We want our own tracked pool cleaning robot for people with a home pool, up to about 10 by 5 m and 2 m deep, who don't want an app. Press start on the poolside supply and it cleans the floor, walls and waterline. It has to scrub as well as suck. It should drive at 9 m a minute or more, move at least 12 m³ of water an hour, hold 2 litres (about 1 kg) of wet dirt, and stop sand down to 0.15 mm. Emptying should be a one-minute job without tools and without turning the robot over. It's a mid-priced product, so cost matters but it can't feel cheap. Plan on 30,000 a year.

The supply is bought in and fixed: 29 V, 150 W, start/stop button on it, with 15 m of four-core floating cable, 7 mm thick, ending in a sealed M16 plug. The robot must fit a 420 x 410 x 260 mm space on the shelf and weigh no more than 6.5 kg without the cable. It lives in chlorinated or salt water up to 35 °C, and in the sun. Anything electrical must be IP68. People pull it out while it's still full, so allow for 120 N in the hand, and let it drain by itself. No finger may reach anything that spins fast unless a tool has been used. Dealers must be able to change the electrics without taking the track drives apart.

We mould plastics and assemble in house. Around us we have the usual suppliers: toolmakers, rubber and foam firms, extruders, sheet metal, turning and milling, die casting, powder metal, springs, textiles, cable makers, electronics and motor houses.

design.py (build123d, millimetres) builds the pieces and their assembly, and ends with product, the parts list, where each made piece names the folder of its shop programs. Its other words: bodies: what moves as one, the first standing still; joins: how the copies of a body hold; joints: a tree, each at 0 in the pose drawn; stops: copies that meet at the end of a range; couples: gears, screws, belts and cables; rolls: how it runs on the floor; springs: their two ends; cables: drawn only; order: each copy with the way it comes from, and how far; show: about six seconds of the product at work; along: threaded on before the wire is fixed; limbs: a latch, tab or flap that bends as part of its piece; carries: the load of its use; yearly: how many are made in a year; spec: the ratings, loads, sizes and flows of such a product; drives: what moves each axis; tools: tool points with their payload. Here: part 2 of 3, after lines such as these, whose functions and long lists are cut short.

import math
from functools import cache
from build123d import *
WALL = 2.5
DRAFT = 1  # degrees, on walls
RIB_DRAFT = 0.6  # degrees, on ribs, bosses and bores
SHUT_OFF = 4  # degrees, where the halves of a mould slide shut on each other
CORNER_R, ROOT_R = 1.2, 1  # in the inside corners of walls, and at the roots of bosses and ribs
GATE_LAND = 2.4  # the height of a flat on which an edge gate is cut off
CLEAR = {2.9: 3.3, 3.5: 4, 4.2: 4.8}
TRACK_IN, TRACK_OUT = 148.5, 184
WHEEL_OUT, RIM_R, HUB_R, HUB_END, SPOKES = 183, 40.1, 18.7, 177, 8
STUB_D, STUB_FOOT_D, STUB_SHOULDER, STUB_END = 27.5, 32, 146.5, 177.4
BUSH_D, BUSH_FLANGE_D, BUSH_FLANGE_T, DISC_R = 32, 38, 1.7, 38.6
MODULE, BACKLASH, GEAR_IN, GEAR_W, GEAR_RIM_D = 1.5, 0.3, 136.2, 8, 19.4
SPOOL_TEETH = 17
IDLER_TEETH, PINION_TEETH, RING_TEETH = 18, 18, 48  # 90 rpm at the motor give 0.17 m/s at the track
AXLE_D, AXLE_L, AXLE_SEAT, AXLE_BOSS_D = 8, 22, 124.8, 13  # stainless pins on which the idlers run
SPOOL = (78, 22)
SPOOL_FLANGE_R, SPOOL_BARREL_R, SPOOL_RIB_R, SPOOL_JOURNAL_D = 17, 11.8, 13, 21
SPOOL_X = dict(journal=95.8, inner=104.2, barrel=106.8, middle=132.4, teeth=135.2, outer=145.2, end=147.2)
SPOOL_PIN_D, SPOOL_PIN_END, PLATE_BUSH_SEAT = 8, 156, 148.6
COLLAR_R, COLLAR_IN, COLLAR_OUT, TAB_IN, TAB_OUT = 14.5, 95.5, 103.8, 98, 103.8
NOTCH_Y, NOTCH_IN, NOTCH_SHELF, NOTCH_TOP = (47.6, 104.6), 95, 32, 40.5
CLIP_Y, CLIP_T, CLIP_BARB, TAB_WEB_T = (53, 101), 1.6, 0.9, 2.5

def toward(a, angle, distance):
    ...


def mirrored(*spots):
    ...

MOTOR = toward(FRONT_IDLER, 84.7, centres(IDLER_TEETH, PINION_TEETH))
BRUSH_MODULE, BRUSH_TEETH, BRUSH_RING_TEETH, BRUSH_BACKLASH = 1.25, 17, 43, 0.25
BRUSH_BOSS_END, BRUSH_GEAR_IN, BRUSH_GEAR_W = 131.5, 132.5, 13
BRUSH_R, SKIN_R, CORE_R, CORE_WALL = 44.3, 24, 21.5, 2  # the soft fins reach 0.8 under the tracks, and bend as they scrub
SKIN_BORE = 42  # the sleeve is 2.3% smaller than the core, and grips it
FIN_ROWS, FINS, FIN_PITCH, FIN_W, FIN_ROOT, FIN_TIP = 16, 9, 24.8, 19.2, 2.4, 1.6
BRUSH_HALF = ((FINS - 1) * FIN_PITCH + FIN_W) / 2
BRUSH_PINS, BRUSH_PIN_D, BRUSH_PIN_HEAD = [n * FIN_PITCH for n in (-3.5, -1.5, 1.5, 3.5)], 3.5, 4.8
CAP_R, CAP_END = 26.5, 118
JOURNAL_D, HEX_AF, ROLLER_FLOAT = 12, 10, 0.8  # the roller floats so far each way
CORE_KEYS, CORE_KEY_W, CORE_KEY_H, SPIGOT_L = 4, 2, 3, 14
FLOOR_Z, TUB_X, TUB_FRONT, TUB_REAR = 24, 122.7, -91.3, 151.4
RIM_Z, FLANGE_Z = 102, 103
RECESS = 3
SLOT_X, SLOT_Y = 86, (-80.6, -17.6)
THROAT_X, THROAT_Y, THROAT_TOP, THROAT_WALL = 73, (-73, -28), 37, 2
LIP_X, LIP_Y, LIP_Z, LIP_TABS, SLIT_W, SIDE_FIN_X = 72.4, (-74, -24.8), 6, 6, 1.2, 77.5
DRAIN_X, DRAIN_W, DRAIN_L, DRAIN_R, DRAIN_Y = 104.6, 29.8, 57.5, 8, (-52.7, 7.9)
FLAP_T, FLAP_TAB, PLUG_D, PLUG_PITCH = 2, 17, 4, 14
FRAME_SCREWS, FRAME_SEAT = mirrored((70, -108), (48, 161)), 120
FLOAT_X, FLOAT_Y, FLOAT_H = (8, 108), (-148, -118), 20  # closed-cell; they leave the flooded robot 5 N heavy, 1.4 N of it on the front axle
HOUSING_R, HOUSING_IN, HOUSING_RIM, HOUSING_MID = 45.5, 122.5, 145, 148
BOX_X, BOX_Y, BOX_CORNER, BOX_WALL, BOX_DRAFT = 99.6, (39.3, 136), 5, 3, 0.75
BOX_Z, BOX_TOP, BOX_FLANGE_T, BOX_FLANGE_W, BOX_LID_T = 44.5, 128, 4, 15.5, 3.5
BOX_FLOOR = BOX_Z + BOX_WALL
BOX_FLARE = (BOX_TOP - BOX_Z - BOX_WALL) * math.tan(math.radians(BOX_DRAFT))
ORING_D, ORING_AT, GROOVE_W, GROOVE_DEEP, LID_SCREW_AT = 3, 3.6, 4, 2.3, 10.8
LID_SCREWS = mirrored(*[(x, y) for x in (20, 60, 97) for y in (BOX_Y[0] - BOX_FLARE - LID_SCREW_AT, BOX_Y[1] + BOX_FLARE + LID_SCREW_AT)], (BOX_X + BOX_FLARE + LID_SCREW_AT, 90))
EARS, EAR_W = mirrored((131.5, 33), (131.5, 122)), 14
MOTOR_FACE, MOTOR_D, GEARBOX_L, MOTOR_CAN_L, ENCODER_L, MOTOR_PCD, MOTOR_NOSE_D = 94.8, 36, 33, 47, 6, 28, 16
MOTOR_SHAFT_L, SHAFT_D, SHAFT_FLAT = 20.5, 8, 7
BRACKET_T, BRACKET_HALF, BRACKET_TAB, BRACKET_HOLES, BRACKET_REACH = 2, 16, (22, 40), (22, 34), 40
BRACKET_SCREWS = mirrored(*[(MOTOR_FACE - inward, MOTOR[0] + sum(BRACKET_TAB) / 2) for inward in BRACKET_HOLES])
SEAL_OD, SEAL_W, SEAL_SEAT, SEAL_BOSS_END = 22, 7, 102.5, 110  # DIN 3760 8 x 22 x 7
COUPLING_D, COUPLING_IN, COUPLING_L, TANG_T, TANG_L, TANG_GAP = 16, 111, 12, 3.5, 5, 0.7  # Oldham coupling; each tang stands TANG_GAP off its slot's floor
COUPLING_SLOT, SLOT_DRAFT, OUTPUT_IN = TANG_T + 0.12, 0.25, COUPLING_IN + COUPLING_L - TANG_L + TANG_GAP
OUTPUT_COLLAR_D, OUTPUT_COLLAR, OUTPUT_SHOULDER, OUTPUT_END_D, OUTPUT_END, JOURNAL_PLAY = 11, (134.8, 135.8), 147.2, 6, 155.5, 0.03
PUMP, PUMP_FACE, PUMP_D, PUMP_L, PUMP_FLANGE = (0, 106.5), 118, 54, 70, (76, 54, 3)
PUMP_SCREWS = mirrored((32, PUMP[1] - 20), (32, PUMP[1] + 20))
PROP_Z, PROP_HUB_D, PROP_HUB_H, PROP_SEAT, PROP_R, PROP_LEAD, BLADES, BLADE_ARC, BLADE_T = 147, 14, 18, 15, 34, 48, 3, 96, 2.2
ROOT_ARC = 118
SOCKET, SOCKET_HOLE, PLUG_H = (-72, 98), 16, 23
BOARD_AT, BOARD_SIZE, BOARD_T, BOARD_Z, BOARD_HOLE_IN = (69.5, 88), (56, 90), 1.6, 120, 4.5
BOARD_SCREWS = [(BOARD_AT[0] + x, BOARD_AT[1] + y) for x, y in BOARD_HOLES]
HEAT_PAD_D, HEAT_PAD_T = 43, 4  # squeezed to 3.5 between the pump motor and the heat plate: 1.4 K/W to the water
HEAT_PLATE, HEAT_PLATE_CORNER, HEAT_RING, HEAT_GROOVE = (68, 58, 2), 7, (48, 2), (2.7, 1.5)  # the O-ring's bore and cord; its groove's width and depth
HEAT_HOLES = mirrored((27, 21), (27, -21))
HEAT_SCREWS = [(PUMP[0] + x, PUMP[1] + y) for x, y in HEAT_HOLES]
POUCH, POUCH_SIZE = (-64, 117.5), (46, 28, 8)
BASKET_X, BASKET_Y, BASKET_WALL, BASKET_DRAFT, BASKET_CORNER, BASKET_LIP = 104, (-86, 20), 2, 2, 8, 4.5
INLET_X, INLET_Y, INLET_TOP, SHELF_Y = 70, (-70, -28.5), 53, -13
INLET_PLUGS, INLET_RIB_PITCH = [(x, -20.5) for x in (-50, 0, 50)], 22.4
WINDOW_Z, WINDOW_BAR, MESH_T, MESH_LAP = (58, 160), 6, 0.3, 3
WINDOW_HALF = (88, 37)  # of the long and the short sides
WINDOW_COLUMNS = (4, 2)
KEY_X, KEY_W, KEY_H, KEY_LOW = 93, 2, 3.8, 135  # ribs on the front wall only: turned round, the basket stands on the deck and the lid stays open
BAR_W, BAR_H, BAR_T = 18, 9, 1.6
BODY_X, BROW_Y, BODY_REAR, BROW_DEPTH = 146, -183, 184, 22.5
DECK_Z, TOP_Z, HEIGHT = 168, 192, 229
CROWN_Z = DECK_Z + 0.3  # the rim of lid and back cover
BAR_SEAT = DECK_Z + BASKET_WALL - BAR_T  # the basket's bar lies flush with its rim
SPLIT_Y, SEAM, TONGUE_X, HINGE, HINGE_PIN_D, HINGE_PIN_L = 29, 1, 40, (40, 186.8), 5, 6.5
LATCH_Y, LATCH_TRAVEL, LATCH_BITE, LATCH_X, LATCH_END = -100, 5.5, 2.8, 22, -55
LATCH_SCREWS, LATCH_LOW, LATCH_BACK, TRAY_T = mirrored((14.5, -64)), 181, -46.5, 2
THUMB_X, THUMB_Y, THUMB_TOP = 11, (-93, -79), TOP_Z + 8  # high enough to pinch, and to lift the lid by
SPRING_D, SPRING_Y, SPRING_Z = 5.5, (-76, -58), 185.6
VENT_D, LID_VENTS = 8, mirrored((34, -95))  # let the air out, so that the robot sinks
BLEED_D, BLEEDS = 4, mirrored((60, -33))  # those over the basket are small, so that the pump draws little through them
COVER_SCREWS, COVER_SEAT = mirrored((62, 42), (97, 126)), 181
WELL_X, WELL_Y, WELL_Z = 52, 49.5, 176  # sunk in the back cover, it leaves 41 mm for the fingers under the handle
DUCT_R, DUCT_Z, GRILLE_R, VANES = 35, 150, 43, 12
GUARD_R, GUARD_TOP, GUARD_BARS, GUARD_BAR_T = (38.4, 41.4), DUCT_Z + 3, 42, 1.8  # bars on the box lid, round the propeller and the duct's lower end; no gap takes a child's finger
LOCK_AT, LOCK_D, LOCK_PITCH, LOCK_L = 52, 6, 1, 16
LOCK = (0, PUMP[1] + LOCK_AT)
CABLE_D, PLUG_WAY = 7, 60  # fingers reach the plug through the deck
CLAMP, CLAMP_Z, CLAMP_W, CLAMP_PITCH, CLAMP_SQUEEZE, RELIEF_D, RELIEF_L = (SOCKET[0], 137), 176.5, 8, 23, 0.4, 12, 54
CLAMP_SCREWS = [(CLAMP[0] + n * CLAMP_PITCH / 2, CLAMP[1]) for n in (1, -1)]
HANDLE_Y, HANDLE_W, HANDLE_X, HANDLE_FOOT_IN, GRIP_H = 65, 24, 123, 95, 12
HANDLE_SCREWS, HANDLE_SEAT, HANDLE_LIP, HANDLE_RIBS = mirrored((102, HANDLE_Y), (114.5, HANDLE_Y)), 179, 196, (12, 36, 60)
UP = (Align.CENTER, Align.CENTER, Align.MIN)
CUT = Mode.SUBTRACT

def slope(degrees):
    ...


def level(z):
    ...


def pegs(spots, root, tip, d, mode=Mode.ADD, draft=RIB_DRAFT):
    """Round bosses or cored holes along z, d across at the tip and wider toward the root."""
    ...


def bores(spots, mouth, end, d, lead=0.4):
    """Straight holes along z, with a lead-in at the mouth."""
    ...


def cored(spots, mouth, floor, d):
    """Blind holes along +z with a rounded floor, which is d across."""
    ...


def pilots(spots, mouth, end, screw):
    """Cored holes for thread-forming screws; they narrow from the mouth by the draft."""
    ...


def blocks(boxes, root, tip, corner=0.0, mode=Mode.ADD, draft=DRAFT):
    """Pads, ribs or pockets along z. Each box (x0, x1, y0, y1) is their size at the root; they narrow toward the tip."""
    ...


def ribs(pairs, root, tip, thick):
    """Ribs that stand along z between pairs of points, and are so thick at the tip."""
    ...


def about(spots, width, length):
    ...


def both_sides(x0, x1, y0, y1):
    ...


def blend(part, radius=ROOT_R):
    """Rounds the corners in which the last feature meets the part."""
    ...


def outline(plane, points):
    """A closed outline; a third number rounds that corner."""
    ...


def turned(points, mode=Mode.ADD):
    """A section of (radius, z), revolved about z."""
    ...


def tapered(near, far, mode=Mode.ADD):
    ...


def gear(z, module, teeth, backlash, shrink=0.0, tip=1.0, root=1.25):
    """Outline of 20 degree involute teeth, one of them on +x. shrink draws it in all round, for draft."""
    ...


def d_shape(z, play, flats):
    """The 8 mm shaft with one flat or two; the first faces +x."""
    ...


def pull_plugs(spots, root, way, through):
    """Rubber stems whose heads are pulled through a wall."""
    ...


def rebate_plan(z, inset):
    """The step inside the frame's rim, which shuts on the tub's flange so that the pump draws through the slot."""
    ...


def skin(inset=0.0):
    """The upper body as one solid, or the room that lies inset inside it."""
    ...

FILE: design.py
def make_wheel_disc():
    seat, face = STUB_END + 2, TRACK_OUT - 0.4
    with BuildPart() as disc:
        turned([(CLEAR[4.2] / 2, STUB_END), (HUB_R + 0.6, STUB_END), (HUB_R + 4.6, face - 2, ROOT_R), (DISC_R - 2.6, face - 2, ROOT_R), (DISC_R - 2, STUB_END + 1), (DISC_R, STUB_END + 1), (DISC_R - 0.2, face - 1.2), (DISC_R - 1.4, face), (HUB_R + 3.8, face), (HUB_R - 0.3, seat, WALL), (CLEAR[4.2] / 2, seat)])
        with BuildSketch(level(seat)):
            with PolarLocations(30.5, SPOKES):
                SlotOverall(11, 5, rotation=35)
        extrude(amount=6, mode=CUT)
        pegs([toward((0, 0), angle, 9) for angle in (37, -37)], STUB_END + 0.5, STUB_END - 3, 2.9)  # lugs in the stub's hollow, so that the wheel can't undo the screw
    return disc.part


def spur(module, teeth, backlash, hub_d, hub):
    """A gear of the side's gear plane, with a hub from hub[0] to hub[1]."""
    extrude(gear(GEAR_IN, module, teeth, backlash), GEAR_W, dir=(0, 0, 1))
    pegs([(0, 0)], GEAR_IN, hub[0], hub_d)
    pegs([(0, 0)], GEAR_IN + GEAR_W, hub[1], hub_d)


def web_gear(hub_d, rim_d):
    for face, way in ((GEAR_IN, 1), (GEAR_IN + GEAR_W, -1)):
        turned([(hub_d / 2, face), (hub_d / 2 + 0.1, face + way * 2.7), (rim_d / 2 - 0.1, face + way * 2.7), (rim_d / 2, face)], CUT)


def make_idler():
    with BuildPart() as idler:
        spur(MODULE, IDLER_TEETH, BACKLASH, 12.8, (GEAR_IN - 0.5, GEAR_IN + GEAR_W + 0.5))
        web_gear(13, GEAR_RIM_D)
        bores([(0, 0)], GEAR_IN - 0.5, HOUSING_MID, AXLE_D + 0.25)
    return idler.part


def make_motor_pinion():
    hub = (OUTPUT_COLLAR[1], OUTPUT_SHOULDER)
    with BuildPart() as pinion:
        spur(MODULE, PINION_TEETH, BACKLASH, 12.8, hub)
        web_gear(13, GEAR_RIM_D)
        extrude(d_shape(hub[0], 0.08, 2), 20, dir=(0, 0, 1), mode=CUT)
        pegs([(0, 0)], hub[0], hub[0] + 0.4, SHAFT_D + 0.2, CUT, 45)
    return pinion.part


def make_brush_pinion():
    """Its teeth taper as the ring's do, and its hexagon as the cap's."""
    teeth, lean = dict(module=BRUSH_MODULE, teeth=BRUSH_TEETH, backlash=BRUSH_BACKLASH), BRUSH_GEAR_W / 2 * slope(RIB_DRAFT)
    face, hub = BRUSH_GEAR_IN + BRUSH_GEAR_W, (BRUSH_GEAR_IN - 0.5, STUB_SHOULDER - 0.4)
    with BuildPart() as pinion:
        tapered(gear(BRUSH_GEAR_IN, **teeth, shrink=-lean), gear(face, **teeth, shrink=lean))
        pegs([(0, 0)], BRUSH_GEAR_IN, hub[0], 15.5)
        pegs([(0, 0)], face, hub[1], 15.5)
        with BuildSketch(level(hub[0])):
            RegularPolygon((HEX_AF + 0.05) / 2, 6, major_radius=False)
        extrude(amount=hub[1] - hub[0] + 1, taper=RIB_DRAFT, mode=CUT)
        pegs([(0, 0)], hub[0], hub[0] + 1.2, HEX_AF - 0.2, CUT, 45)
    return pinion.part


def make_spool():
    x, r = SPOOL_X, SPOOL_FLANGE_R
    with BuildPart() as spool:
        turned([(0, x["journal"]), (SPOOL_JOURNAL_D / 2 - 0.5, x["journal"]), (SPOOL_JOURNAL_D / 2 - 0.1, x["journal"] + 0.4), (SPOOL_JOURNAL_D / 2, x["inner"], 0.5), (r, x["inner"]), (r, x["barrel"] - 0.4), (SPOOL_BARREL_R, x["barrel"], 0.6),
                (SPOOL_BARREL_R, x["middle"], 0.6), (r, x["middle"] + 0.4), (r, x["teeth"]), (0, x["teeth"])])
        with BuildSketch(level(x["barrel"] - 1)):
            with PolarLocations(0, 3):
                Polygon((SPOOL_BARREL_R - 0.6, -2.4), (SPOOL_RIB_R, -0.8), (SPOOL_RIB_R, 0.8), (SPOOL_BARREL_R - 0.6, 2.4), align=None)
        extrude(amount=x["middle"] - x["barrel"] + 2)
        tapered(gear(x["teeth"], MODULE, SPOOL_TEETH, BACKLASH), gear(x["outer"], MODULE, SPOOL_TEETH, BACKLASH, 0.11))
        pegs([(0, 0)], x["outer"] - 1, SPOOL_PIN_END, SPOOL_PIN_D - 0.25)
        blend(spool, 0.5)
        chamfer(spool.edges().group_by(Axis.Z)[-1], 0.5)
        cored([(0, 0)], x["journal"], x["outer"] - WALL, 16.4)
        pegs([(0, 0)], x["teeth"], SPOOL_PIN_END - 2, 3, CUT)
    return spool.part


def make_spool_flange():
    """A loose washer on the spool's pin, which the side plate shuts in; it keeps both idlers on their axles."""
    with BuildPart() as flange:
        pegs([(0, 0)], SPOOL_X["outer"], SPOOL_X["end"], 2 * SPOOL_FLANGE_R, draft=0)
        bores([(0, 0)], SPOOL_X["outer"], SPOOL_X["end"], SPOOL_PIN_D + 0.2)
    return flange.part


def make_collar_left():
    """Drawn about the spool's axis; the tabs reach to the ends of the pocket, and their legs clip into its roof."""
    (y0, y1), low, high = [y - SPOOL[0] for y in NOTCH_Y], FLOOR_Z + 1 - SPOOL[1], NOTCH_SHELF - SPOOL[1]
    with BuildPart() as collar:
        pegs([(0, 0)], COLLAR_OUT, COLLAR_IN, 2 * COLLAR_R)
        blocks([(y0 + 0.2, y1 - 0.2, low, low + 3)], TAB_OUT, TAB_IN, draft=RIB_DRAFT)
        blocks([(-1.3, 1.3, COLLAR_R - 1, NOTCH_TOP - SPOOL[1] - 0.2)], COLLAR_OUT, TAB_IN, draft=RIB_DRAFT)  # passes a knock from below to the pocket's roof
        blocks([(y0 + 0.2, y0 + 2.2, low + 1, high), (y1 - 1.9, y1 - 0.2, low + 1, high)], TAB_OUT, TAB_IN, draft=RIB_DRAFT)
        web = (CLIP_Y[0] + 1.5 * CLIP_T - SPOOL[0], CLIP_Y[1] - 1.5 * CLIP_T - SPOOL[0], low + 1, high - 0.3)
        blocks([web], TAB_OUT, TAB_OUT - TAB_WEB_T, draft=RIB_DRAFT)  # keeps the tabs straight, and the barbs home, as the gears push the spool down
        for y, way in zip(CLIP_Y, (-1, 1)):
            leg = lambda z, e: outline(level(z), [(y - SPOOL[0] + way * a, b) for a, b in [(e - CLIP_T / 2, low + 1), (CLIP_T / 2 - e, low + 1), (CLIP_T / 2 - e, high + WALL + 0.05 + e), (CLIP_T / 2 + CLIP_BARB - e, high + WALL + 0.05 + e), (0 - e, high + WALL + 3.5 - e), (e - CLIP_T / 2, high + WALL + 3.5 - e)]])
            tapered(leg(TAB_OUT, 0), leg(TAB_IN, 0.07))
        bores([(0, 0)], COLLAR_OUT, COLLAR_IN - 1, SPOOL_JOURNAL_D + 0.4)
    return collar.part


def make_collar_right():
    with BuildPart() as collar:
        add(make_collar_left())
        mirror(about=Plane.XY, mode=Mode.REPLACE)
    return collar.part


# Brush roller, drawn along z

@cache
def fin_row(k):
    """A row of fins that stand on +x: whole ones in the even rows, and half a pitch further on in the odd ones."""
    middles = [(n - (FINS - 1 + k % 2) / 2) * FIN_PITCH for n in range(FINS + k % 2)]
    with BuildPart() as row:
        for z0, z1 in [(max(z - FIN_W / 2, -BRUSH_HALF), min(z + FIN_W / 2, BRUSH_HALF)) for z in middles]:
            ends = [(max(z0 - 0.3, -BRUSH_HALF), min(z1 + 0.3, BRUSH_HALF)), (z0 + 0.25 * (z0 == -BRUSH_HALF), z1 - 0.25 * (z1 == BRUSH_HALF))]
            tapered(*[outline(Plane.YZ.offset(r), [(-t / 2, a), (t / 2, a), (t / 2, b), (-t / 2, b)]) for r, t, (a, b) in zip((SKIN_R - 0.5, BRUSH_R), (FIN_ROOT, FIN_TIP), ends)])
    return row.part


def make_brush_skin():
    """A seamless finned sleeve, which is stretched over the core and kept from creeping by the four pins."""
    with BuildPart() as sleeve:
        Cylinder(SKIN_R, 2 * BRUSH_HALF)
        for k in (0, 1):
            with PolarLocations(0, FIN_ROWS // 2, k * 360 / FIN_ROWS):
                add(fin_row(k))
        for end in (BRUSH_HALF, -BRUSH_HALF):
            bores([(0, 0)], end, 0, SKIN_BORE, 0.6)
        with Locations(*[Location((SKIN_BORE / 2 - 1, 0, z), (0, 90, 0)) for z in BRUSH_PINS]):
            Cylinder(BRUSH_PIN_D / 2, 5, align=UP, mode=CUT)
    return sleeve.part


def core_section():
    with BuildSketch() as section:
        Circle(CORE_R)
        Circle(CORE_R - CORE_WALL, mode=CUT)
        with PolarLocations(CORE_R - CORE_WALL - CORE_KEY_H / 2 + 0.25, CORE_KEYS, 180 / CORE_KEYS):
            Rectangle(CORE_KEY_H + 0.5, CORE_KEY_W)
    return section.sketch


def make_roller_core():
    with BuildPart() as core:
        extrude(core_section(), BRUSH_HALF, both=True)
        with Locations(*[Location((CORE_R - 5, 0, z), (0, 90, 0)) for z in BRUSH_PINS]):
            Cylinder(BRUSH_PIN_D / 2, 6, align=UP, mode=CUT)
    return core.part


def make_roller_cap():
    face, bore, shoulder, seat = BRUSH_HALF + 0.1, CORE_R - CORE_WALL - 0.25, HOUSING_IN - 1 - ROLLER_FLOAT, BRUSH_BOSS_END + 0.4 - ROLLER_FLOAT
    low, web, shaft, end = face - SPIGOT_L, CAP_END - WALL, JOURNAL_D / 2 - 0.025, STUB_SHOULDER - 0.4 - ROLLER_FLOAT
    with BuildPart() as cap:
        turned([(0, seat - 2), (shaft - 2.6, seat - 2, ROOT_R), (shaft - 2.2, web), (bore - 2.2, web, CORNER_R), (bore - 2, low), (bore - 0.7, low), (bore - 0.15, low + 0.8), (bore, face), (bore + 0.1, web, ROOT_R), (CAP_R - 2.5, web, ROOT_R), (CAP_R - 2.3, face), (CAP_R, face),
                (CAP_R - 0.15, CAP_END - 1), (CAP_R - 1.1, CAP_END), (8.6, CAP_END, ROOT_R), (8.4, shoulder), (shaft, shoulder, 0.5), (shaft - (seat - shoulder) * slope(RIB_DRAFT), seat), (0, seat)])
        with BuildSketch(level(face)):  # ribs on which the core's end bears
            with PolarLocations((bore + CAP_R) / 2 - 1.2, 8, 22.5):
                Rectangle(CAP_R - bore - 0.6, 1.5)
        extrude(amount=web - face + 0.5, taper=-RIB_DRAFT)
        with BuildSketch(level(low - 1)):  # slots for the core's keys
            with PolarLocations(bore - 1, CORE_KEYS, 180 / CORE_KEYS):
                Rectangle(6, CORE_KEY_W + 0.5)
        extrude(amount=SPIGOT_L + 1.4, taper=RIB_DRAFT, mode=CUT)
        with BuildSketch(level(seat)):
            RegularPolygon(HEX_AF / 2, 6, major_radius=False)
        extrude(amount=end - seat, taper=RIB_DRAFT)
        chamfer(cap.faces().sort_by(Axis.Z)[-1].edges(), 0.5)
        pegs([(0, 0)], end + 1, seat, 5, CUT)
    return cap.part


# Underside fittings

def make_slot_surround():
    low, top, t = FLOOR_Z + RECESS - WALL, FLOOR_Z + RECESS, THROAT_WALL
    (y0, y1), (f0, f1) = THROAT_Y, (SLOT_Y[0] + 0.6, SLOT_Y[1] - 0.7)
    with BuildPart() as surround:
        blocks([(-SLOT_X + 2, SLOT_X - 2, f0, f1)], top, low, 1)
        blocks([(-THROAT_X - t, THROAT_X + t, y0 - t, y1 + t)], top, THROAT_TOP, 1)
        blocks([(-THROAT_X, THROAT_X, y0, y1)], low - 1, THROAT_TOP + 1, mode=CUT)
        blocks([(-LIP_X, LIP_X, y - 0.95, y + 0.95) for y in LIP_Y], low + 0.3, LIP_Z)
        slits = [((k - LIP_TABS / 2) * (2 * LIP_X + 2) / LIP_TABS, y) for k in range(1, LIP_TABS) for y in LIP_Y]
        blocks(about(slits, SLIT_W + 0.3, 4), LIP_Z - 1, low - 4, mode=CUT)
        for side in (1, -1):
            fin = [(f0 + 0.3, low + 0.5), (f0 + 1, LIP_Z + 8), (f0 + 5, LIP_Z + 1), (f1 - 0.9, LIP_Z), (f1 - 0.3, low + 0.5)]
            with BuildPart(mode=Mode.PRIVATE) as blade:
                blocks(about([(side * SIDE_FIN_X, (f0 + f1) / 2)], 2.2, 70), low + 0.5, LIP_Z - 1)
                extrude(outline(Plane.YZ, fin), 100, both=True, mode=Mode.INTERSECT)
            add(blade.part)
            barb = [(side * (THROAT_X + t - 0.5), top + WALL + 0.05), (side * (THROAT_X + t + 0.8), top + WALL + 0.05), (side * (THROAT_X + t - 0.5), THROAT_TOP - 1)]
            for y in (y0 + 8, y1 - 8):
                extrude(outline(Plane.XZ.offset(-y), barb), 5, both=True)
        blocks([box for y in (-61, -55.5, -31, -27.5) for box in both_sides(SIDE_FIN_X, SLOT_X - 2.5, y - 0.6, y + 0.6)], low + 0.3, low - 1.2)
    return surround.part


def make_drain_flap():
    """Drawn under z = 0, with its fixed end at -y."""
    hinge = FLAP_TAB - DRAIN_L / 2
    with BuildPart() as flap:
        blocks(about([(0, 0)], DRAIN_W - 1.4, DRAIN_L - 1.4), 0, -FLAP_T, DRAIN_R - 0.7, draft=0)
        blocks(about([(0, hinge)], DRAIN_W + 2, 2), -FLAP_T - 0.1, -FLAP_T / 2, mode=CUT, draft=15)
        pull_plugs(mirrored((PLUG_PITCH / 2, (FLAP_TAB - DRAIN_L) / 2)), 0, 1, WALL)
    return flap.part


INLET_HINGE = INLET_Y[1] + 1


def make_inlet_flap():
    """Drawn on z = 0."""
    with BuildPart() as flap:
        blocks([(-INLET_X - 2, INLET_X + 2, INLET_Y[0] - 2, SHELF_Y - 0.5)], 0, FLAP_T, 2)
        blocks(about([(0, INLET_HINGE)], 2 * INLET_X + 8, 2.4), FLAP_T + 0.1, FLAP_T / 2, mode=CUT, draft=15)
        blocks(about([(k * INLET_RIB_PITCH * 1.5, -50) for k in (-1, 0, 1)] + [(k * INLET_RIB_PITCH * 2.5, -50) for k in (-1, 1)], 1.3, 34), 0, -1.2)
        pull_plugs(INLET_PLUGS, 0, -1, BASKET_WALL)
    return flap.part


# Filter

@cache
def basket_body(inset=0.0):
    top = DECK_Z + (6 if inset else 0)
    out = (top - DECK_Z) * slope(BASKET_DRAFT) - inset
    with BuildPart() as body:
        blocks([(-BASKET_X - out, BASKET_X + out, BASKET_Y[0] - out, BASKET_Y[1] + out)], top, THROAT_TOP + inset, BASKET_CORNER + out, draft=BASKET_DRAFT)
        if inset:
            blocks([(-INLET_X - inset - 0.2, INLET_X + inset + 0.2, INLET_Y[0] - inset - 0.2, SHELF_Y - BASKET_WALL + inset)], THROAT_TOP, INLET_TOP - BASKET_WALL + inset, mode=CUT)
    return body.part


def basket_walls():
    """The inner faces of the four walls, from the middle of each one's windows: x along the wall, y up, z outward."""
    z, y = sum(WINDOW_Z) / 2, sum(BASKET_Y) / 2
    inward = BASKET_WALL + (DECK_Z - z) * slope(BASKET_DRAFT)
    reach = ((BASKET_Y[1] - BASKET_Y[0]) / 2 - inward, BASKET_X - inward)
    return [Location((0, y, z), (0, 0, 90 * k)) * Location((0, -reach[k % 2], 0), (90 + BASKET_DRAFT, 0, 0)) for k in range(4)]


def make_basket():
    height = WINDOW_Z[1] - WINDOW_Z[0]
    with BuildPart() as basket:
        add(basket_body())
        blocks([(-BASKET_X - BASKET_LIP, BASKET_X + BASKET_LIP, BASKET_Y[0] - BASKET_LIP, BASKET_Y[1] + BASKET_LIP)], DECK_Z, DECK_Z + BASKET_WALL, BASKET_CORNER + BASKET_LIP)
        add(basket_body(BASKET_WALL), mode=CUT)
        blocks(both_sides(KEY_X - KEY_W / 2, KEY_X + KEY_W / 2, BASKET_Y[0] - KEY_H, BASKET_Y[0] + 1.7), DECK_Z, KEY_LOW, draft=RIB_DRAFT)
        blocks([(-BAR_W / 2 - 0.1, BAR_W / 2 + 0.1, BASKET_Y[0] - 0.4, BASKET_Y[1] + 0.4)], DECK_Z + BASKET_WALL + 0.5, BAR_SEAT, mode=CUT)
        blocks([(-INLET_X - 0.2, INLET_X + 0.2, INLET_Y[0] - 0.2, INLET_Y[1] + 0.2)], THROAT_TOP - 1, INLET_TOP + 1, mode=CUT)
        blocks([(-INLET_X - 0.2, INLET_X + 0.2, INLET_Y[1] + BASKET_WALL, SHELF_Y - BASKET_WALL)], THROAT_TOP, INLET_TOP - BASKET_WALL, mode=CUT)
        pegs(INLET_PLUGS, INLET_TOP - 3, INLET_TOP + 1, PLUG_D + 0.1, CUT, 0)
        for k, wall in enumerate(basket_walls()):
            span, columns = 2 * WINDOW_HALF[k % 2] + WINDOW_BAR, WINDOW_COLUMNS[k % 2]
            with BuildSketch(Plane(wall).offset(-0.5)):
                with GridLocations(span / columns, (height + WINDOW_BAR) / 2, columns, 2):
                    RectangleRounded(span / columns - WINDOW_BAR, (height - WINDOW_BAR) / 2, 3)
            extrude(amount=BASKET_WALL + 1, dir=toward((0, 0), 90 * k - 90, 1), mode=CUT)
            with BuildSketch(Plane(wall).offset(-0.5)):  # the mesh lies on the mould's core, and the frame is moulded onto it
                RectangleRounded(*mesh_size(k % 2), 3)
            extrude(amount=MESH_T + 0.5, dir=Plane(wall).z_dir, mode=CUT)
    return basket.part


def make_basket_bar():
    """The grip across the basket's middle: a channel whose tongues are welded into the rim."""
    (y0, y1), half, low = BASKET_Y, BAR_W / 2, BAR_SEAT + BAR_T - BAR_H
    with BuildPart() as bar:
        blocks([(-half, half, y0 - 0.3, y1 + 0.3)], BAR_SEAT, BAR_SEAT + BAR_T)
        chamfer(bar.edges().group_by(Axis.Z)[-1], 0.6)
        blocks([(-half, half, y0 + BASKET_WALL + 0.1, y1 - BASKET_WALL - 0.1)], BAR_SEAT, low, draft=BASKET_DRAFT)
        blocks([(1.7 - half, half - 1.7, y0 + 4, y1 - 4)], low, BAR_SEAT, mode=CUT)
    return bar.part


def mesh_size(k):
    return 2 * (WINDOW_HALF[k] + MESH_LAP), WINDOW_Z[1] - WINDOW_Z[0] + 2 * MESH_LAP


def mesh(k):  # woven 100 micron polyester, which lets the water through; drawn as a plain sheet
    with BuildPart() as panel:
        with BuildSketch():
            RectangleRounded(*mesh_size(k), 3)
        extrude(amount=MESH_T)
    return panel.part


def make_long_mesh():
    return mesh(0)


def make_short_mesh():
    return mesh(1)


def make_float():
    with BuildPart() as block:
        Box(FLOAT_X[1] - FLOAT_X[0], FLOAT_Y[1] - FLOAT_Y[0], FLOAT_H)
    return block.part


# Upper body

@cache
def frame_body(inset=0.0):
    with BuildPart() as body:
        add(skin(inset))
        split(bisect_by=level(DECK_Z - inset), keep=Keep.BOTTOM)
    return body.part


HINGE_POSTS, HINGE_SEAT = both_sides(TONGUE_X + 2, TONGUE_X + 4.6, HINGE[0] - 6.5, HINGE[0] + 6.5), HINGE[1] - HINGE_PIN_D / 2 - 0.2


def make_top_frame():
    under = DECK_Z - WALL
    with BuildPart() as frame:
        add(frame_body())
        with BuildPart(mode=CUT) as room:
            add(frame_body(WALL))
            fillet(room.faces().sort_by(Axis.Z)[-1].edges(), WALL)
        tapered(rebate_plan(RIM_Z - 1, -0.08), rebate_plan(FLANGE_Z + WALL, 0), CUT)
        # the deck under the covers
        blocks([(-BASKET_X - 0.5, BASKET_X + 0.5, BASKET_Y[0] - 0.5, BASKET_Y[1] + 0.5)], DECK_Z + 1, under - 1, BASKET_CORNER + 0.5, CUT, 0)
        blocks([(-9.8, 9.8, LATCH_Y - 0.4, LATCH_Y + LATCH_TRAVEL + 3.6)], DECK_Z + 1, under - 1, 0.6, CUT, 0)
        extrude(outline(Plane.YZ, [(LATCH_Y - 0.4, DECK_Z - 1.5), (LATCH_Y - 1.6, DECK_Z), (LATCH_Y + 1, DECK_Z), (LATCH_Y + 1, DECK_Z - 1.5)]), 9.8, both=True, mode=CUT)  # lead-in for the catch
        blocks(both_sides(KEY_X - KEY_W / 2 - 1, KEY_X + KEY_W / 2 + 1, BASKET_Y[0] - KEY_H - 0.5, BASKET_Y[0] + 2), DECK_Z + 1, under - 1, mode=CUT, draft=0)
        pegs([PUMP], DECK_Z + 1, under - 1, 2 * DUCT_R + 5.4, CUT, 0)
        pegs([LOCK], DECK_Z + 1, under - 1, 2 * LOCK_D + 0.9, CUT, 0)
        pegs([SOCKET], DECK_Z + 1, under - 1, PLUG_WAY, CUT, 0)
        pegs(FRAME_SCREWS, under + 1, FRAME_SEAT, 13)
        blend(frame, CORNER_R)
        pegs(FRAME_SCREWS, DECK_Z + 1, FRAME_SEAT + WALL, 9, CUT)
        pegs(FRAME_SCREWS, FRAME_SEAT - 1, DECK_Z, CLEAR[4.2], CUT, 0)
        for spots, end, d in ((COVER_SCREWS, COVER_SEAT, 7.2), (HANDLE_SCREWS, HANDLE_SEAT, 8.4), (HANDLE_SCREWS, under - 4, 8.4)):
            pegs(spots, DECK_Z - 1, end, d)
            blend(frame)
        pilots(COVER_SCREWS, COVER_SEAT, DECK_Z - 0.5, 3.5)
        pilots(HANDLE_SCREWS, HANDLE_SEAT, under - 2, 4.2)
        # saddle that anchors the floating cable
        with BuildPart(mode=Mode.PRIVATE) as saddle:
            blocks(about([(CLAMP[0], CLAMP[1] + n * (CLAMP_W / 2 - 1)) for n in (1, -1)], CLAMP_PITCH, 2), DECK_Z - 0.5, CLAMP_Z, draft=RIB_DRAFT)
            with Locations(Location((*CLAMP, CLAMP_Z), (90, 0, 0))):
                Cylinder(RELIEF_D / 2, 2 * CLAMP_W, mode=CUT)
        add(saddle.part)
        blocks(about(CLAMP_SCREWS, 1.8, 20), DECK_Z - 0.5, DECK_Z + 5, draft=RIB_DRAFT)
        pegs(CLAMP_SCREWS, DECK_Z - 0.5, CLAMP_Z, 6.6)
        pilots(CLAMP_SCREWS, CLAMP_Z, DECK_Z - 0.5, 2.9)
        blocks(HINGE_POSTS, DECK_Z - 1, TOP_Z - WALL - 0.2, draft=RIB_DRAFT)
        blocks([box for y in (HINGE[0] - 6.4, HINGE[0] + 4.8) for box in both_sides(TONGUE_X + 3, TONGUE_X + 11, y, y + 1.6)], DECK_Z - 1, HINGE[1] - 4, draft=RIB_DRAFT)
        with BuildSketch(Plane.YZ):
            with Locations((HINGE[0], HINGE[1] + 5)):
                SlotCenterToCenter(10, HINGE_PIN_D + 0.4, rotation=90)
            with Locations((HINGE[0], HINGE_SEAT)):  # open to the rear, where the back cover shuts the pins in
                Rectangle(10, 10, align=Align.MIN)
        extrude(amount=TONGUE_X + 5, both=True, mode=CUT)
        blocks([box for x in (30, 85) for box in both_sides(x - 1.1, x + 1.1, FLOAT_Y[1] - 9, FLOAT_Y[1] - 1)], under + 1, FLANGE_Z + WALL + FLOAT_H, draft=RIB_DRAFT)
    return frame.part


@cache
def crown():
    """The shell above the deck, from which the lid is cut."""
    with BuildPart() as shell:
        add(skin())
        add(skin(WALL), mode=CUT)
        split(bisect_by=level(CROWN_Z), keep=Keep.TOP)
    return shell.part

TONGUE_R = TOP_Z - HINGE[1]
UNDER_TOP = TOP_Z - WALL


def make_lid():
    with BuildPart() as lid:
        add(crown())
        blocks([(-160, -TONGUE_X, SPLIT_Y, 200), (TONGUE_X, 160, SPLIT_Y, 200), (-160, 160, HINGE[0], 200)], TOP_Z + 1, DECK_Z - 1, mode=CUT, draft=RIB_DRAFT)
        for side in (1, -1):  # cheeks with the hinge pins
            with BuildSketch(Plane.YZ.offset(side * (TONGUE_X - 1.1))):
                with Locations(HINGE):
                    Circle(TONGUE_R - 0.1)
                    Rectangle(TONGUE_R - 0.1, GATE_LAND, align=(Align.MIN, Align.CENTER))
                Polygon((SPLIT_Y - 8, TOP_Z - 1), (HINGE[0], HINGE[1] - TONGUE_R + 0.1), (HINGE[0], TOP_Z - 1), align=None)
            extrude(amount=1.2, both=True)
            with Locations(Location((side * (TONGUE_X - 1), *HINGE), (0, side * 90, 0))):
                Cylinder(HINGE_PIN_D / 2, HINGE_PIN_L, align=UP)
        # the rib that holds the basket down and closes its top
        with BuildPart(mode=Mode.PRIVATE) as rib:
            (y0, y1), out = BASKET_Y, BASKET_LIP - 1.2
            blocks([(-BASKET_X - out, BASKET_X + out, y0 - out, y1 + out)], TOP_Z, DECK_Z + BASKET_WALL + 0.3, BASKET_CORNER + out, draft=RIB_DRAFT)
            out -= 1.7
            blocks([(-BASKET_X - out, BASKET_X + out, y0 - out, y1 + out)], DECK_Z, TOP_Z + 1, BASKET_CORNER + out, CUT, RIB_DRAFT)
            blocks([(-LATCH_X - 2.7, LATCH_X + 2.7, y0 - 2.5, LATCH_BACK)], TOP_Z, LATCH_LOW, draft=RIB_DRAFT)  # walls of the button's chamber
            blocks([(-LATCH_X - 0.9, LATCH_X + 0.9, y0 - 10, LATCH_BACK - 1.8)], DECK_Z, TOP_Z + 1, mode=CUT, draft=RIB_DRAFT)
            add(skin(WALL / 2), mode=Mode.INTERSECT)
        add(rib.part)
        blend(lid, 0.6)
        pegs(LID_VENTS, TOP_Z + 1, UNDER_TOP - 1, VENT_D, CUT, 0)
        pegs(BLEEDS, TOP_Z + 1, UNDER_TOP - 1, BLEED_D, CUT, 0)
        # window, guides and spring post of the button
        blocks([(-THUMB_X - 0.3, THUMB_X + 0.3, THUMB_Y[0] - 0.3, THUMB_Y[1] + LATCH_TRAVEL + 0.3)], TOP_Z + 1, UNDER_TOP - 1, 3.3, CUT, 0)
        pegs(LATCH_SCREWS, TOP_Z - 1, LATCH_LOW, 6)
        pilots(LATCH_SCREWS, LATCH_LOW, UNDER_TOP + 0.8, 2.9)
        blocks([(-2.7, 2.7, SPRING_Y[1], SPRING_Y[1] + 2)], TOP_Z - 1, LATCH_LOW + 2.2, draft=RIB_DRAFT)
    return lid.part


def make_lid_button():
    top, low, half = UNDER_TOP - 0.2, LATCH_LOW + 0.2, SPRING_D / 2 + 0.45
    slots = about([(x, y - LATCH_TRAVEL / 2) for x, y in LATCH_SCREWS], 6.6, 6.3 + LATCH_TRAVEL)
    bolt = DECK_Z - WALL - 0.3
    with BuildPart() as button:
        blocks([(-LATCH_X, LATCH_X, LATCH_Y + 3, LATCH_END)], top, top - 2.2, 2)
        blocks([(x0 - 1.7, x1 + 1.7, y0 - 1.7, y1 + 1.7) for x0, x1, y0, y1 in slots], top - 1, low, 4.6)
        blocks(slots, low - 1, top + 1, 3.1, CUT, RIB_DRAFT)
        blocks([(-half - 1.6, half + 1.6, SPRING_Y[0] - 1.8, LATCH_END - 0.1)], top - 1, low)
        blocks([(-half, half, SPRING_Y[0] - 0.05, LATCH_END + 2)], top + 1, SPRING_Z - SPRING_D / 2 - 0.1, mode=CUT, draft=RIB_DRAFT)
        blocks([(-THUMB_X, THUMB_X, *THUMB_Y)], top - 1, THUMB_TOP, 3, draft=2 * DRAFT)
        blocks([(2 - THUMB_X, THUMB_X - 2, THUMB_Y[0] + 2, THUMB_Y[1] - 2)], top - 3, THUMB_TOP - 2, 1, CUT, 2 * DRAFT)
        blocks(about([(0, THUMB_Y[0] + y) for y in (3.5, 7, 10.5)], 2 * THUMB_X - 6, 1.6), THUMB_TOP - 0.5, THUMB_TOP + 0.8, draft=10)
        hook = [(LATCH_Y + (top - bolt) * slope(SHUT_OFF), top), (LATCH_Y, bolt), (LATCH_Y - 0.4 - LATCH_BITE, bolt), (LATCH_Y - 0.4 - LATCH_BITE, bolt - 0.7), (LATCH_Y + 1.8, bolt - 7.6), (LATCH_Y + 2.8, bolt - 7.6), (LATCH_Y + 4.7, top)]
        with BuildPart(mode=Mode.PRIVATE) as catch:
            extrude(outline(Plane.YZ, hook), 10, both=True)
            blocks([(-9, 9, LATCH_Y - 10, LATCH_Y + 10)], top, bolt - 8, mode=Mode.INTERSECT)
        add(catch.part)
    return button.part


def make_button_tray():
    """Carries the button, and shuts its chamber off from the basket, so that no dirt passes by the filter."""
    front, middle = BASKET_Y[0] - 3, LATCH_LOW - TRAY_T / 2
    with BuildPart() as tray:
        blocks([(-LATCH_X - 2.5, LATCH_X + 2.5, front + 1.9, LATCH_BACK - 0.2)], LATCH_LOW - TRAY_T, LATCH_LOW, draft=0)
        for end in (DECK_Z + BASKET_WALL + 0.3, UNDER_TOP - 2.6):
            blocks([(-LATCH_X - 0.5, LATCH_X + 0.5, front, front + 2.1)], middle, end)
        fillet([e for e in tray.edges() if abs(e.center().Z - middle) < TRAY_T and front + 2 < e.center().Y < front + 3 and e.length > LATCH_X], ROOT_R)
        pegs(LATCH_SCREWS, LATCH_LOW - TRAY_T, LATCH_LOW, CLEAR[2.9], CUT, 0)
    return tray.part


@cache
def finger_well(out=0.0):
    """The hollow under the handle, open to the rear, or the room that lies so far outside it."""
    with BuildPart() as well:
        blocks([(-WELL_X - out, WELL_X + out, WELL_Y - out, 230)], TOP_Z + 1, WELL_Z - out, 12 + out, draft=12)
        fillet(well.edges().group_by(Axis.Z)[0], 3 + out)
    return well.part


def cable_way(d, y0, y1):
    """An arch over the floating cable, open below."""
    with BuildPart() as way:
        with BuildSketch(Plane.XZ.offset(-y0)):
            with Locations((CLAMP[0], CLAMP_Z)):
                Circle(d / 2)
                Trapezoid(d + 32 * slope(SHUT_OFF), 16, 90 - SHUT_OFF, align=(Align.CENTER, Align.MAX))
        extrude(amount=y0 - y1)
    return way.part


def cover_room():
    """The room under the back cover, round the walls that hang from it. It is drawn small and then grown, which rounds its corners."""
    r = CORNER_R
    with BuildPart() as room:
        add(skin(WALL + r))
        split(bisect_by=level(DUCT_Z - 10), keep=Keep.TOP)
        with BuildPart(mode=CUT):
            pegs([SOCKET], TOP_Z, DECK_Z - WALL - 1 - r, PLUG_WAY - 0.7 + 2 * r)  # skirt that shuts the way to the plug
            pegs([SOCKET], DUCT_Z, TOP_Z + 1, PLUG_WAY - 5.4 - 2 * r, CUT)
            add(finger_well(WALL + r))
            pegs(COVER_SCREWS, TOP_Z, COVER_SEAT - r, 11.6 + 2 * r)
            pegs([PUMP], WELL_Z - 1, DUCT_Z - r, 2 * DUCT_R + 4.4 + 2 * r)
            pegs([LOCK], WELL_Z - 1, WELL_Z - LOCK_L - r, 2 * LOCK_D + 2 * r)
        offset(amount=r, kind=Kind.ARC)
    return room.part


def make_back_cover():
    """The cable passes under two arches, so the cover lifts off free of it."""
    with BuildPart() as cover:
        add(skin())
        split(bisect_by=level(CROWN_Z), keep=Keep.TOP)
        blocks(about([SOCKET], PLUG_WAY + 6, PLUG_WAY + 6) + [(-GRILLE_R, GRILLE_R, WELL_Y, LOCK[1] + LOCK_D + 2)], CROWN_Z, DUCT_Z - 3, draft=0)
        add(cover_room(), mode=CUT)
        add(finger_well(), mode=CUT)
        blocks([(-160, 160, -200, SPLIT_Y + SEAM + 0.3), (-TONGUE_X - SEAM, TONGUE_X + SEAM, 0, HINGE[0] + TONGUE_R + SEAM + 0.3)], TOP_Z + 1, DECK_Z - 1, mode=CUT, draft=RIB_DRAFT)
        blocks(both_sides(HANDLE_FOOT_IN - 2.2, 160, HANDLE_Y - HANDLE_W / 2 - 0.8, HANDLE_Y + HANDLE_W / 2 + 0.8), TOP_Z + 1, DECK_Z - 1, 1, CUT, RIB_DRAFT)
        blocks(both_sides(TONGUE_X + 1.5, TONGUE_X + 8, HINGE[0] + HINGE_PIN_D / 2 + 0.2, HINGE[0] + HINGE_PIN_D / 2 + 2.2), TOP_Z - 1, HINGE_SEAT + 0.3, draft=RIB_DRAFT)
        pegs([PUMP], DUCT_Z - 1, WELL_Z + 0.5, 2 * DUCT_R, CUT)
        pegs([PUMP], WELL_Z, WELL_Z - ROOT_R, 2 * DUCT_R - 0.1, CUT, 45)
        pegs(COVER_SCREWS, TOP_Z + 1, COVER_SEAT + 2, 7.6, CUT)
        pegs(COVER_SCREWS, COVER_SEAT - 1, TOP_Z, CLEAR[3.5], CUT, 0)
        bores([LOCK], WELL_Z, WELL_Z - LOCK_L - 1, LOCK_D)
        add(cable_way(CABLE_D + 0.8, SOCKET[1], CLAMP[1]), mode=CUT)
        add(cable_way(RELIEF_D + 0.6, CLAMP[1], BODY_REAR), mode=CUT)
        pegs([SOCKET], TOP_Z + 1, UNDER_TOP - 1, BLEED_D, CUT, 0)  # vents the skirt
    return cover.part


def make_cable_clamp():
    """A strap over the bend relief's neck, which it squeezes; drawn on z = 0."""
    with BuildPart() as clamp:
        with BuildSketch(Plane.XZ):
            Circle(RELIEF_D / 2 + WALL - 0.2)
            Rectangle(2 * CLAMP_PITCH, 2 * WALL)
            with Locations((0, -CLAMP_SQUEEZE)):
                Circle(RELIEF_D / 2, mode=CUT)
        extrude(amount=CLAMP_W, both=True)
        blocks(about([(0, 0)], CLAMP_PITCH + 9, CLAMP_W), 0, RELIEF_D, 3, Mode.INTERSECT)
        pegs(mirrored((CLAMP_PITCH / 2, 0)), -1, WALL + 1, CLEAR[2.9], CUT, 0)
    return clamp.part


def make_outlet_cover():
    """Drawn about the duct's axis, on z = 0."""
    low, spigot, bore = -7, DUCT_R - 0.3, DUCT_R - 2.3
    with BuildPart() as cover:
        with BuildSketch():
            Circle(GRILLE_R)
            with Locations((LOCK_AT - 8, 0)):
                SlotCenterToCenter(16, 20)
            with Locations((LOCK_AT, 0)):
                Circle(LOCK_D / 2 + 0.3, mode=CUT)
        extrude(amount=WALL)
        chamfer(cover.faces().sort_by(Axis.Z)[-1].outer_wire().edges(), 0.9)
        turned([(0, low), (spigot, low), (spigot - low * slope(DRAFT), 0, ROOT_R), (spigot + WALL, 0), (0, WALL)])
        pegs([(0, 0)], low - 1, WALL, 2 * bore, CUT, DRAFT)
        with BuildSketch(Plane((0, 0, WALL), (1, 0, 0), (0, 0, -1))):
            with PolarLocations((bore + 7) / 2, VANES):
                Rectangle(bore - 5, 1.7)
        extrude(amount=WALL - low - 1, taper=DRAFT)
        for r in (7, 16, 25):  # no gap takes a finger
            turned([(r - 0.9, WALL), (r + 0.9, WALL), (r + 0.7, low + 0.5), (r - 0.7, low + 0.5)])
        pegs([(0, 0)], WALL, 0.5, 13, draft=DRAFT)
    return cover.part


def make_outlet_lock():  # a bought slotted screw M6: the propeller's guard comes off only with a tool
    with BuildPart() as lock:
        turned([(0, -LOCK_L), (LOCK_D / 2 - 0.8, -LOCK_L), (LOCK_D / 2, 0.8 - LOCK_L), (LOCK_D / 2, 0), (LOCK_D, 0), (LOCK_D, 2), (LOCK_D - 1.6, 3.6), (0, 3.6)])
        blocks(about([(0, 0)], 3 * LOCK_D, 1.6), 2, 4, mode=CUT, draft=0)
    return lock.part


def arch(half, low, top, corner):
    """A bowed top on two legs that lean in by the draft."""
    with BuildSketch(Plane.XZ.offset(-HANDLE_Y)) as side:
        shoulder = top - half**2 / 1500
        inner = half - (shoulder - low) * slope(3)
        with BuildLine():
            Polyline((inner, shoulder), (half, low), (-half, low), (-inner, shoulder))
            ThreePointArc((-inner, shoulder), (0, top), (inner, shoulder))
        make_face()
        fillet([v for v in side.vertices() if v.Y > low + 1 and abs(v.X) > 1], corner)
    return side.sketch


@cache
def handle_body(inset=0.0):
    with BuildPart() as body:
        extrude(arch(HANDLE_X - inset, DECK_Z - inset, HEIGHT - inset, 36 - inset), HANDLE_W, both=True)
        blocks(about([(0, HANDLE_Y)], 300, HANDLE_W - 2 * inset), DECK_Z - inset, HEIGHT + 1, mode=Mode.INTERSECT)
        fillet([e for e in body.edges() if abs(e.tangent_at(0.5).Y) < 0.5 and e.center().Z > DECK_Z], 6 - inset)
    return body.part


def finger_room():
    with BuildPart() as room:
        extrude(arch(HANDLE_FOOT_IN, DECK_Z - 1, HEIGHT - GRIP_H, 16), HANDLE_W, both=True)
    return room.part


def make_handle():
    with BuildPart() as handle:
        add(handle_body())
        blocks([(-HANDLE_X, HANDLE_X, HANDLE_Y - 4, HANDLE_Y + 4)], DECK_Z, DECK_Z + GATE_LAND, draft=0)
        add(handle_body(WALL), mode=CUT)
        with BuildPart(mode=Mode.PRIVATE) as inside:
            blocks([box for x in HANDLE_RIBS for box in both_sides(x - 0.9, x + 0.9, HANDLE_Y - HANDLE_W, HANDLE_Y + HANDLE_W)], HEIGHT, HEIGHT - GRIP_H - 6, draft=RIB_DRAFT)
            pegs(HANDLE_SCREWS, HEIGHT, HANDLE_SEAT, 12.8)
            add(handle_body(WALL / 2), mode=Mode.INTERSECT)
        add(inside.part)
        add(finger_room(), mode=CUT)
        pegs([(0, HANDLE_Y), *mirrored(*[(x + 5, HANDLE_Y) for x in HANDLE_RIBS])], HEIGHT + 1, HEIGHT - 8, 5, CUT)  # a vent for each cell
        pegs(HANDLE_SCREWS, HEIGHT, HANDLE_SEAT + WALL, 8.8, CUT)
        blocks(both_sides(HANDLE_SCREWS[2][0], HANDLE_X + 2, HANDLE_Y - 4, HANDLE_Y + 4), HEIGHT, HANDLE_LIP, mode=CUT)  # the outer wells end in a blunt lip
        pegs(HANDLE_SCREWS, HANDLE_SEAT - 1, HEIGHT, CLEAR[4.2], CUT, 0)
    return handle.part


# Motor unit

def box_plan(out):
    """The motor box's outline at its top, this far outside the inner wall."""
    out += BOX_FLARE
    return [(-BOX_X - out, BOX_X + out, BOX_Y[0] - out, BOX_Y[1] + out)], BOX_CORNER + out


def box_blocks(out, root, tip, mode=Mode.ADD, draft=BOX_DRAFT):
    boxes, corner = box_plan(out)
    blocks(boxes, root, tip, corner, mode, draft)


def on_axis(side, x, at, phase=0):
    """An axis across the robot: local z points outboard, local x stands at phase."""
    return Plane((side * x, *at), (0, *toward((0, 0), phase, 1)), (side, 0, 0)).location


def make_motor_box():
    """No screw passes through its walls."""
    under, (bore, cord), (groove_w, groove_deep) = BOX_TOP - BOX_FLANGE_T, HEAT_RING, HEAT_GROOVE
    with BuildPart() as box:
        box_blocks(BOX_WALL, BOX_TOP, BOX_Z)
        fillet(box.edges().group_by(Axis.Z)[0], 1.5 * BOX_WALL)
        box_blocks(BOX_FLANGE_W, BOX_TOP, under)
        fillet([e for e in box.edges() if abs(e.center().Z - under) < 0.01 and abs(e.center().X) < BOX_X + 6 and BOX_Y[0] - 6 < e.center().Y < BOX_Y[1] + 6], BOX_WALL / 2)
        blocks(about([(x - math.copysign(12, x), y) for x, y in EARS], 24 + EAR_W, EAR_W), BOX_TOP, under, 5.5)
        # a round and a slotted cup locate the unit on the tub's front bosses
        pegs(EARS[:2], under, under - 2.5, 12.8)
        with BuildSketch(level(under)):
            with Locations(EARS[0]):
                Circle(8.6 / 2)
            with Locations(EARS[1]):
                SlotOverall(9.6, 8.6)
        extrude(amount=-3, mode=CUT)
        pegs(LID_SCREWS, under + 1, under - 10, 7.4)
        blend(box, 0.6)
        blocks([about([(x, y)], 2, 0)[0][:2] + (y, BOX_Y[y > MOTOR[0]] + math.copysign(2, y - MOTOR[0])) if abs(x) < BOX_X else (x, math.copysign(BOX_X + 2, x), y - 1, y + 1) for x, y in LID_SCREWS], under + 1, under - 9)
        for side in (1, -1):
            with Locations(on_axis(side, BOX_X + 1, MOTOR)):
                Cone(SEAL_OD / 2 + 3, SEAL_OD / 2 + 2.8, SEAL_BOSS_END - BOX_X - 1, align=UP)
            blend(box, BOX_WALL / 2)
        with BuildPart(mode=CUT) as room:
            box_blocks(0, BOX_TOP, BOX_FLOOR)
            fillet(room.edges().group_by(Axis.Z)[0], BOX_WALL / 2)
        for side in (1, -1):  # the gear motor's nose and the seal share a stepped bore, on whose shoulder the seal stops
            with Locations(on_axis(side, MOTOR_FACE, MOTOR)):
                Cylinder(MOTOR_NOSE_D / 2 + 0.03, 20, align=UP, mode=CUT)
            with Locations(on_axis(side, SEAL_SEAT, MOTOR)):
                Cylinder(SEAL_OD / 2, 20, align=UP, mode=CUT)
            with Locations(on_axis(side, SEAL_BOSS_END - 0.6, MOTOR)):
                Cone(SEAL_OD / 2, SEAL_OD / 2 + 0.3, 0.6, align=UP, mode=CUT)
        # bosses for the gear motors' brackets, and ribs on which the motors lie
        seat = MOTOR[1] - BRACKET_T / 2
        pegs(BRACKET_SCREWS, BOX_FLOOR - 0.5, seat, 7.4)
        blend(box)
        (outer, y), _, (inner, _), _ = BRACKET_SCREWS
        blocks(both_sides(inner - 9, outer, y - 1.1, y + 1.1), BOX_FLOOR - 0.5, seat - 3, draft=RIB_DRAFT)
        pilots(BRACKET_SCREWS, seat, BOX_FLOOR + 1, 3.5)
        blocks(about(mirrored((MOTOR_FACE - GEARBOX_L - MOTOR_CAN_L + 12, MOTOR[0])), 2, 14), BOX_FLOOR - 0.5, MOTOR[1] - MOTOR_D / 2 + 0.1)
        with BuildPart(mode=Mode.PRIVATE) as groove:
            box_blocks(ORING_AT + GROOVE_W / 2, BOX_TOP, BOX_TOP - GROOVE_DEEP)
            box_blocks(ORING_AT - GROOVE_W / 2, BOX_TOP - GROOVE_DEEP, BOX_TOP, CUT)
        add(groove.part, mode=CUT)
        pilots(LID_SCREWS, BOX_TOP, under - 8, 3.5)
        pegs(EARS, under - 1, BOX_TOP + 1, CLEAR[4.2], CUT, 0)
        # window under the pump motor, with the groove and the blind bosses of the heat plate
        pegs([PUMP], BOX_FLOOR + 0.5, BOX_Z - 0.5, HEAT_PAD_D + 1.5, CUT)
        with BuildPart(mode=Mode.PRIVATE) as ring:
            pegs([PUMP], BOX_Z, BOX_Z + groove_deep, bore + cord + groove_w)
            pegs([PUMP], BOX_Z + groove_deep, BOX_Z, bore + cord - groove_w, CUT)
        add(ring.part, mode=CUT)
        pegs(HEAT_SCREWS, BOX_FLOOR - 0.5, BOX_Z + 14.5, 7.4)
        blend(box)
        pilots(HEAT_SCREWS, BOX_Z, BOX_Z + 12, 3.5)
        # fence into which the desiccant is pressed
        blocks(about([POUCH], POUCH_SIZE[0] + 4.2, POUCH_SIZE[1] + 4.2), BOX_FLOOR - 0.5, BOX_FLOOR + 7, 5)
        blend(box, 0.6)
        with BuildPart(mode=CUT) as nest:
            blocks(about([POUCH], POUCH_SIZE[0] - 0.06, POUCH_SIZE[1] - 0.06), BOX_FLOOR + 11, BOX_FLOOR, 2.9, draft=0)
            fillet(nest.edges().group_by(Axis.Z)[0], ROOT_R)
    return box.part


def make_heat_plate():
    """Shuts the window under the pump motor from outside, with the water on its underside."""
    with BuildPart() as plate:
        with BuildSketch():
            RectangleRounded(*HEAT_PLATE[:2], HEAT_PLATE_CORNER)
            with Locations(*HEAT_HOLES):
                Circle(CLEAR[3.5] / 2, mode=CUT)
        extrude(amount=HEAT_PLATE[2])
    return plate.part


MOTOR_HOLES = [toward((0, 0), 45 + 90 * k, MOTOR_PCD / 2) for k in range(4)]
BRACKET_BORES = [((0, 0), MOTOR_NOSE_D + 0.2), *[(at, 3.4) for at in MOTOR_HOLES]]
BRACKET_BEND, BRACKET_ARM, BRACKET_CORNER = -1.5 * BRACKET_T, -2.5 * BRACKET_T, 2  # where the bend begins, the arm's upper edge, and the outline's corners


def make_motor_bracket():
    """Drawn on the gearbox's face. Its tab lies level with the axis, so one piece serves both sides."""
    t, half, (near, far) = BRACKET_T, BRACKET_HALF, BRACKET_TAB
    with BuildPart() as bracket:
        with BuildSketch() as plate:
            Polygon((-half, -half), (far, -half), (far, BRACKET_BEND), (near, BRACKET_BEND), (near, BRACKET_ARM), (half, BRACKET_ARM), (half, half), (-half, half), align=None)
            fillet([v for v in plate.vertices() if v.Y > 0 or abs(v.Y - BRACKET_ARM) < 0.1], BRACKET_CORNER)
            for at, d in BRACKET_BORES:
                with Locations(at):
                    Circle(d / 2, mode=CUT)
        extrude(amount=t)
        with BuildSketch(Plane.YZ.offset(near)):
            with Locations((BRACKET_BEND, -t)):
                Circle(2 * t)
                Circle(t, mode=CUT)
                Rectangle(2 * t, 2 * t, align=Align.MIN, mode=Mode.INTERSECT)
            with Locations((0, -t)):
                Rectangle(t, BRACKET_REACH - t, align=(Align.CENTER, Align.MAX))
        extrude(amount=far - near)
        with Locations(*[Location(((near + far) / 2, 0, -inward), (90, 0, 0)) for inward in BRACKET_HOLES]):
            Cylinder(CLEAR[3.5] / 2, 2 * t, mode=CUT)
    return bracket.part


LID_TOP = BOX_TOP + BOX_LID_T


def make_box_lid():
    with BuildPart() as lid:
        box_blocks(BOX_FLANGE_W, BOX_TOP, LID_TOP)
        with BuildPart(mode=Mode.PRIVATE) as lip:
            box_blocks(-0.3, BOX_TOP, BOX_TOP - 4, draft=3)
            box_blocks(-2.4, BOX_TOP - 4, BOX_TOP, CUT)
        add(lip.part)
        blocks([*both_sides(12, 103, PUMP[1] + 11, PUMP[1] + 13), (-103, 103, 50, 52), (-103, 103, 72, 74), *both_sides(38, 40, 37, 139), *both_sides(87, 89, 37, 139)], LID_TOP - 0.5, LID_TOP + 3.5, draft=0)
        pegs([PUMP], LID_TOP - 1, LID_TOP + SEAL_W + 0.5, SEAL_OD + 5.4)
        ribs([[toward(PUMP, 360 * k / GUARD_BARS, r) for r in GUARD_R] for k in range(GUARD_BARS)], LID_TOP - 0.5, GUARD_TOP, GUARD_BAR_T)  # the propeller's guard
        bores([PUMP], LID_TOP + SEAL_W + 0.5, LID_TOP, SEAL_OD)
        pegs([PUMP], BOX_TOP + 1, PUMP_FACE, SEAL_OD + 4.6)
        bores([PUMP], PUMP_FACE, BOX_TOP, SEAL_OD)
        pegs([PUMP], BOX_TOP - 1, LID_TOP + 1, SEAL_OD - 5, CUT)  # chamber between the two seals, packed with silicone grease
        pegs(PUMP_SCREWS, BOX_TOP + 1, PUMP_FACE, 7.4)
        pilots(PUMP_SCREWS, PUMP_FACE, BOX_TOP + 1, 3.5)
        pegs(BOARD_SCREWS, BOX_TOP + 1, BOARD_Z, 6.2)
        pilots(BOARD_SCREWS, BOARD_Z, BOX_TOP + 1, 2.9)
        pegs(LID_SCREWS, BOX_TOP - 1, LID_TOP + 1, CLEAR[3.5], CUT, 0)
        pegs([SOCKET], BOX_TOP - 1, LID_TOP + 1, SOCKET_HOLE + 0.2, CUT, 0)
    return lid.part


def screw_surface(r0, r1, arc, below, above):
    """A solid between two copies of the propeller's screw surface, so far below and above it."""
    sections = []
    for k in range(9):
        angle = arc * (k / 8 - 0.5)
        z = PROP_HUB_H / 2 - PROP_LEAD * angle / 360
        sections.append(outline(Plane.XZ.rotated((0, 0, angle)), [(r0, z - below), (r1, z - below), (r1, z + above), (r0, z + above)]).faces()[0])
    with BuildPart() as solid:
        loft(sections)
    return solid.part


def blade_step():
    """The leaning plane in which the screw surface steps down again, behind a blade's upper edge."""
    angle = -BLADE_ARC / 2 - 1
    return Plane((0, 0, PROP_HUB_H / 2 - PROP_LEAD * angle / 360), z_dir=(*toward((0, 0), angle - 90, 1), slope(SHUT_OFF)))


def make_propeller():
    """Left-handed: turning anticlockwise seen from above, it throws the water up, and the drag tightens its screw."""
    with BuildPart() as blade:
        add(screw_surface(PROP_HUB_D / 2 - 1, PROP_R + 1, BLADE_ARC + 6, BLADE_T / 2, BLADE_T / 2))
        with BuildSketch() as plan:
            with BuildLine():
                tips = [toward((0, 0), a, PROP_R) for a in (-BLADE_ARC / 2, 0, BLADE_ARC / 2)]
                ThreePointArc(*tips)
                Polyline(tips[0], (0, 0), tips[2])
            make_face()
            fillet([v for v in plan.vertices() if abs(v.Y) > 5], 7)
        extrude(amount=PROP_HUB_H, mode=Mode.INTERSECT)
    with BuildPart() as root:  # under each blade the hub's draft runs the other way
        pegs([(0, 0)], PROP_HUB_H, 0, PROP_HUB_D + 0.2)
        add(screw_surface(PROP_HUB_D / 2 - 1, PROP_HUB_D, ROOT_ARC, PROP_HUB_H, 0), mode=Mode.INTERSECT)
        split(bisect_by=blade_step(), keep=Keep.BOTTOM)
    with BuildPart() as propeller:
        pegs([(0, 0)], 0, PROP_HUB_H, PROP_HUB_D - 0.5)
        chamfer(propeller.edges().group_by(Axis.Z)[-1], 0.8)
        with PolarLocations(0, BLADES):
            add(blade.part)
            add(root.part)
        extrude(d_shape(0, 0.21, 1), PROP_SEAT, dir=(0, 0, 1), taper=RIB_DRAFT, mode=CUT)
        pegs([(0, 0)], 0, 0.5, SHAFT_D + 0.3, CUT, 45)
        pegs([(0, 0)], 0, PROP_HUB_H, 3.3, CUT, 0)
    return propeller.part


def make_coupling_disc():
    """The motor's tang lies in the slot at z = 0. With that slot upright, the motor unit lifts out and the drive trains stay."""
    with BuildPart() as disc:
        Cylinder(COUPLING_D / 2, COUPLING_L, align=UP)
        blocks(about([(0, 0)], 2 * COUPLING_D, COUPLING_SLOT), 0, TANG_L, mode=CUT, draft=SLOT_DRAFT)
        blocks(about([(0, 0)], COUPLING_SLOT, 2 * COUPLING_D), COUPLING_L, COUPLING_L - TANG_L, mode=CUT, draft=SLOT_DRAFT)
    return disc.part
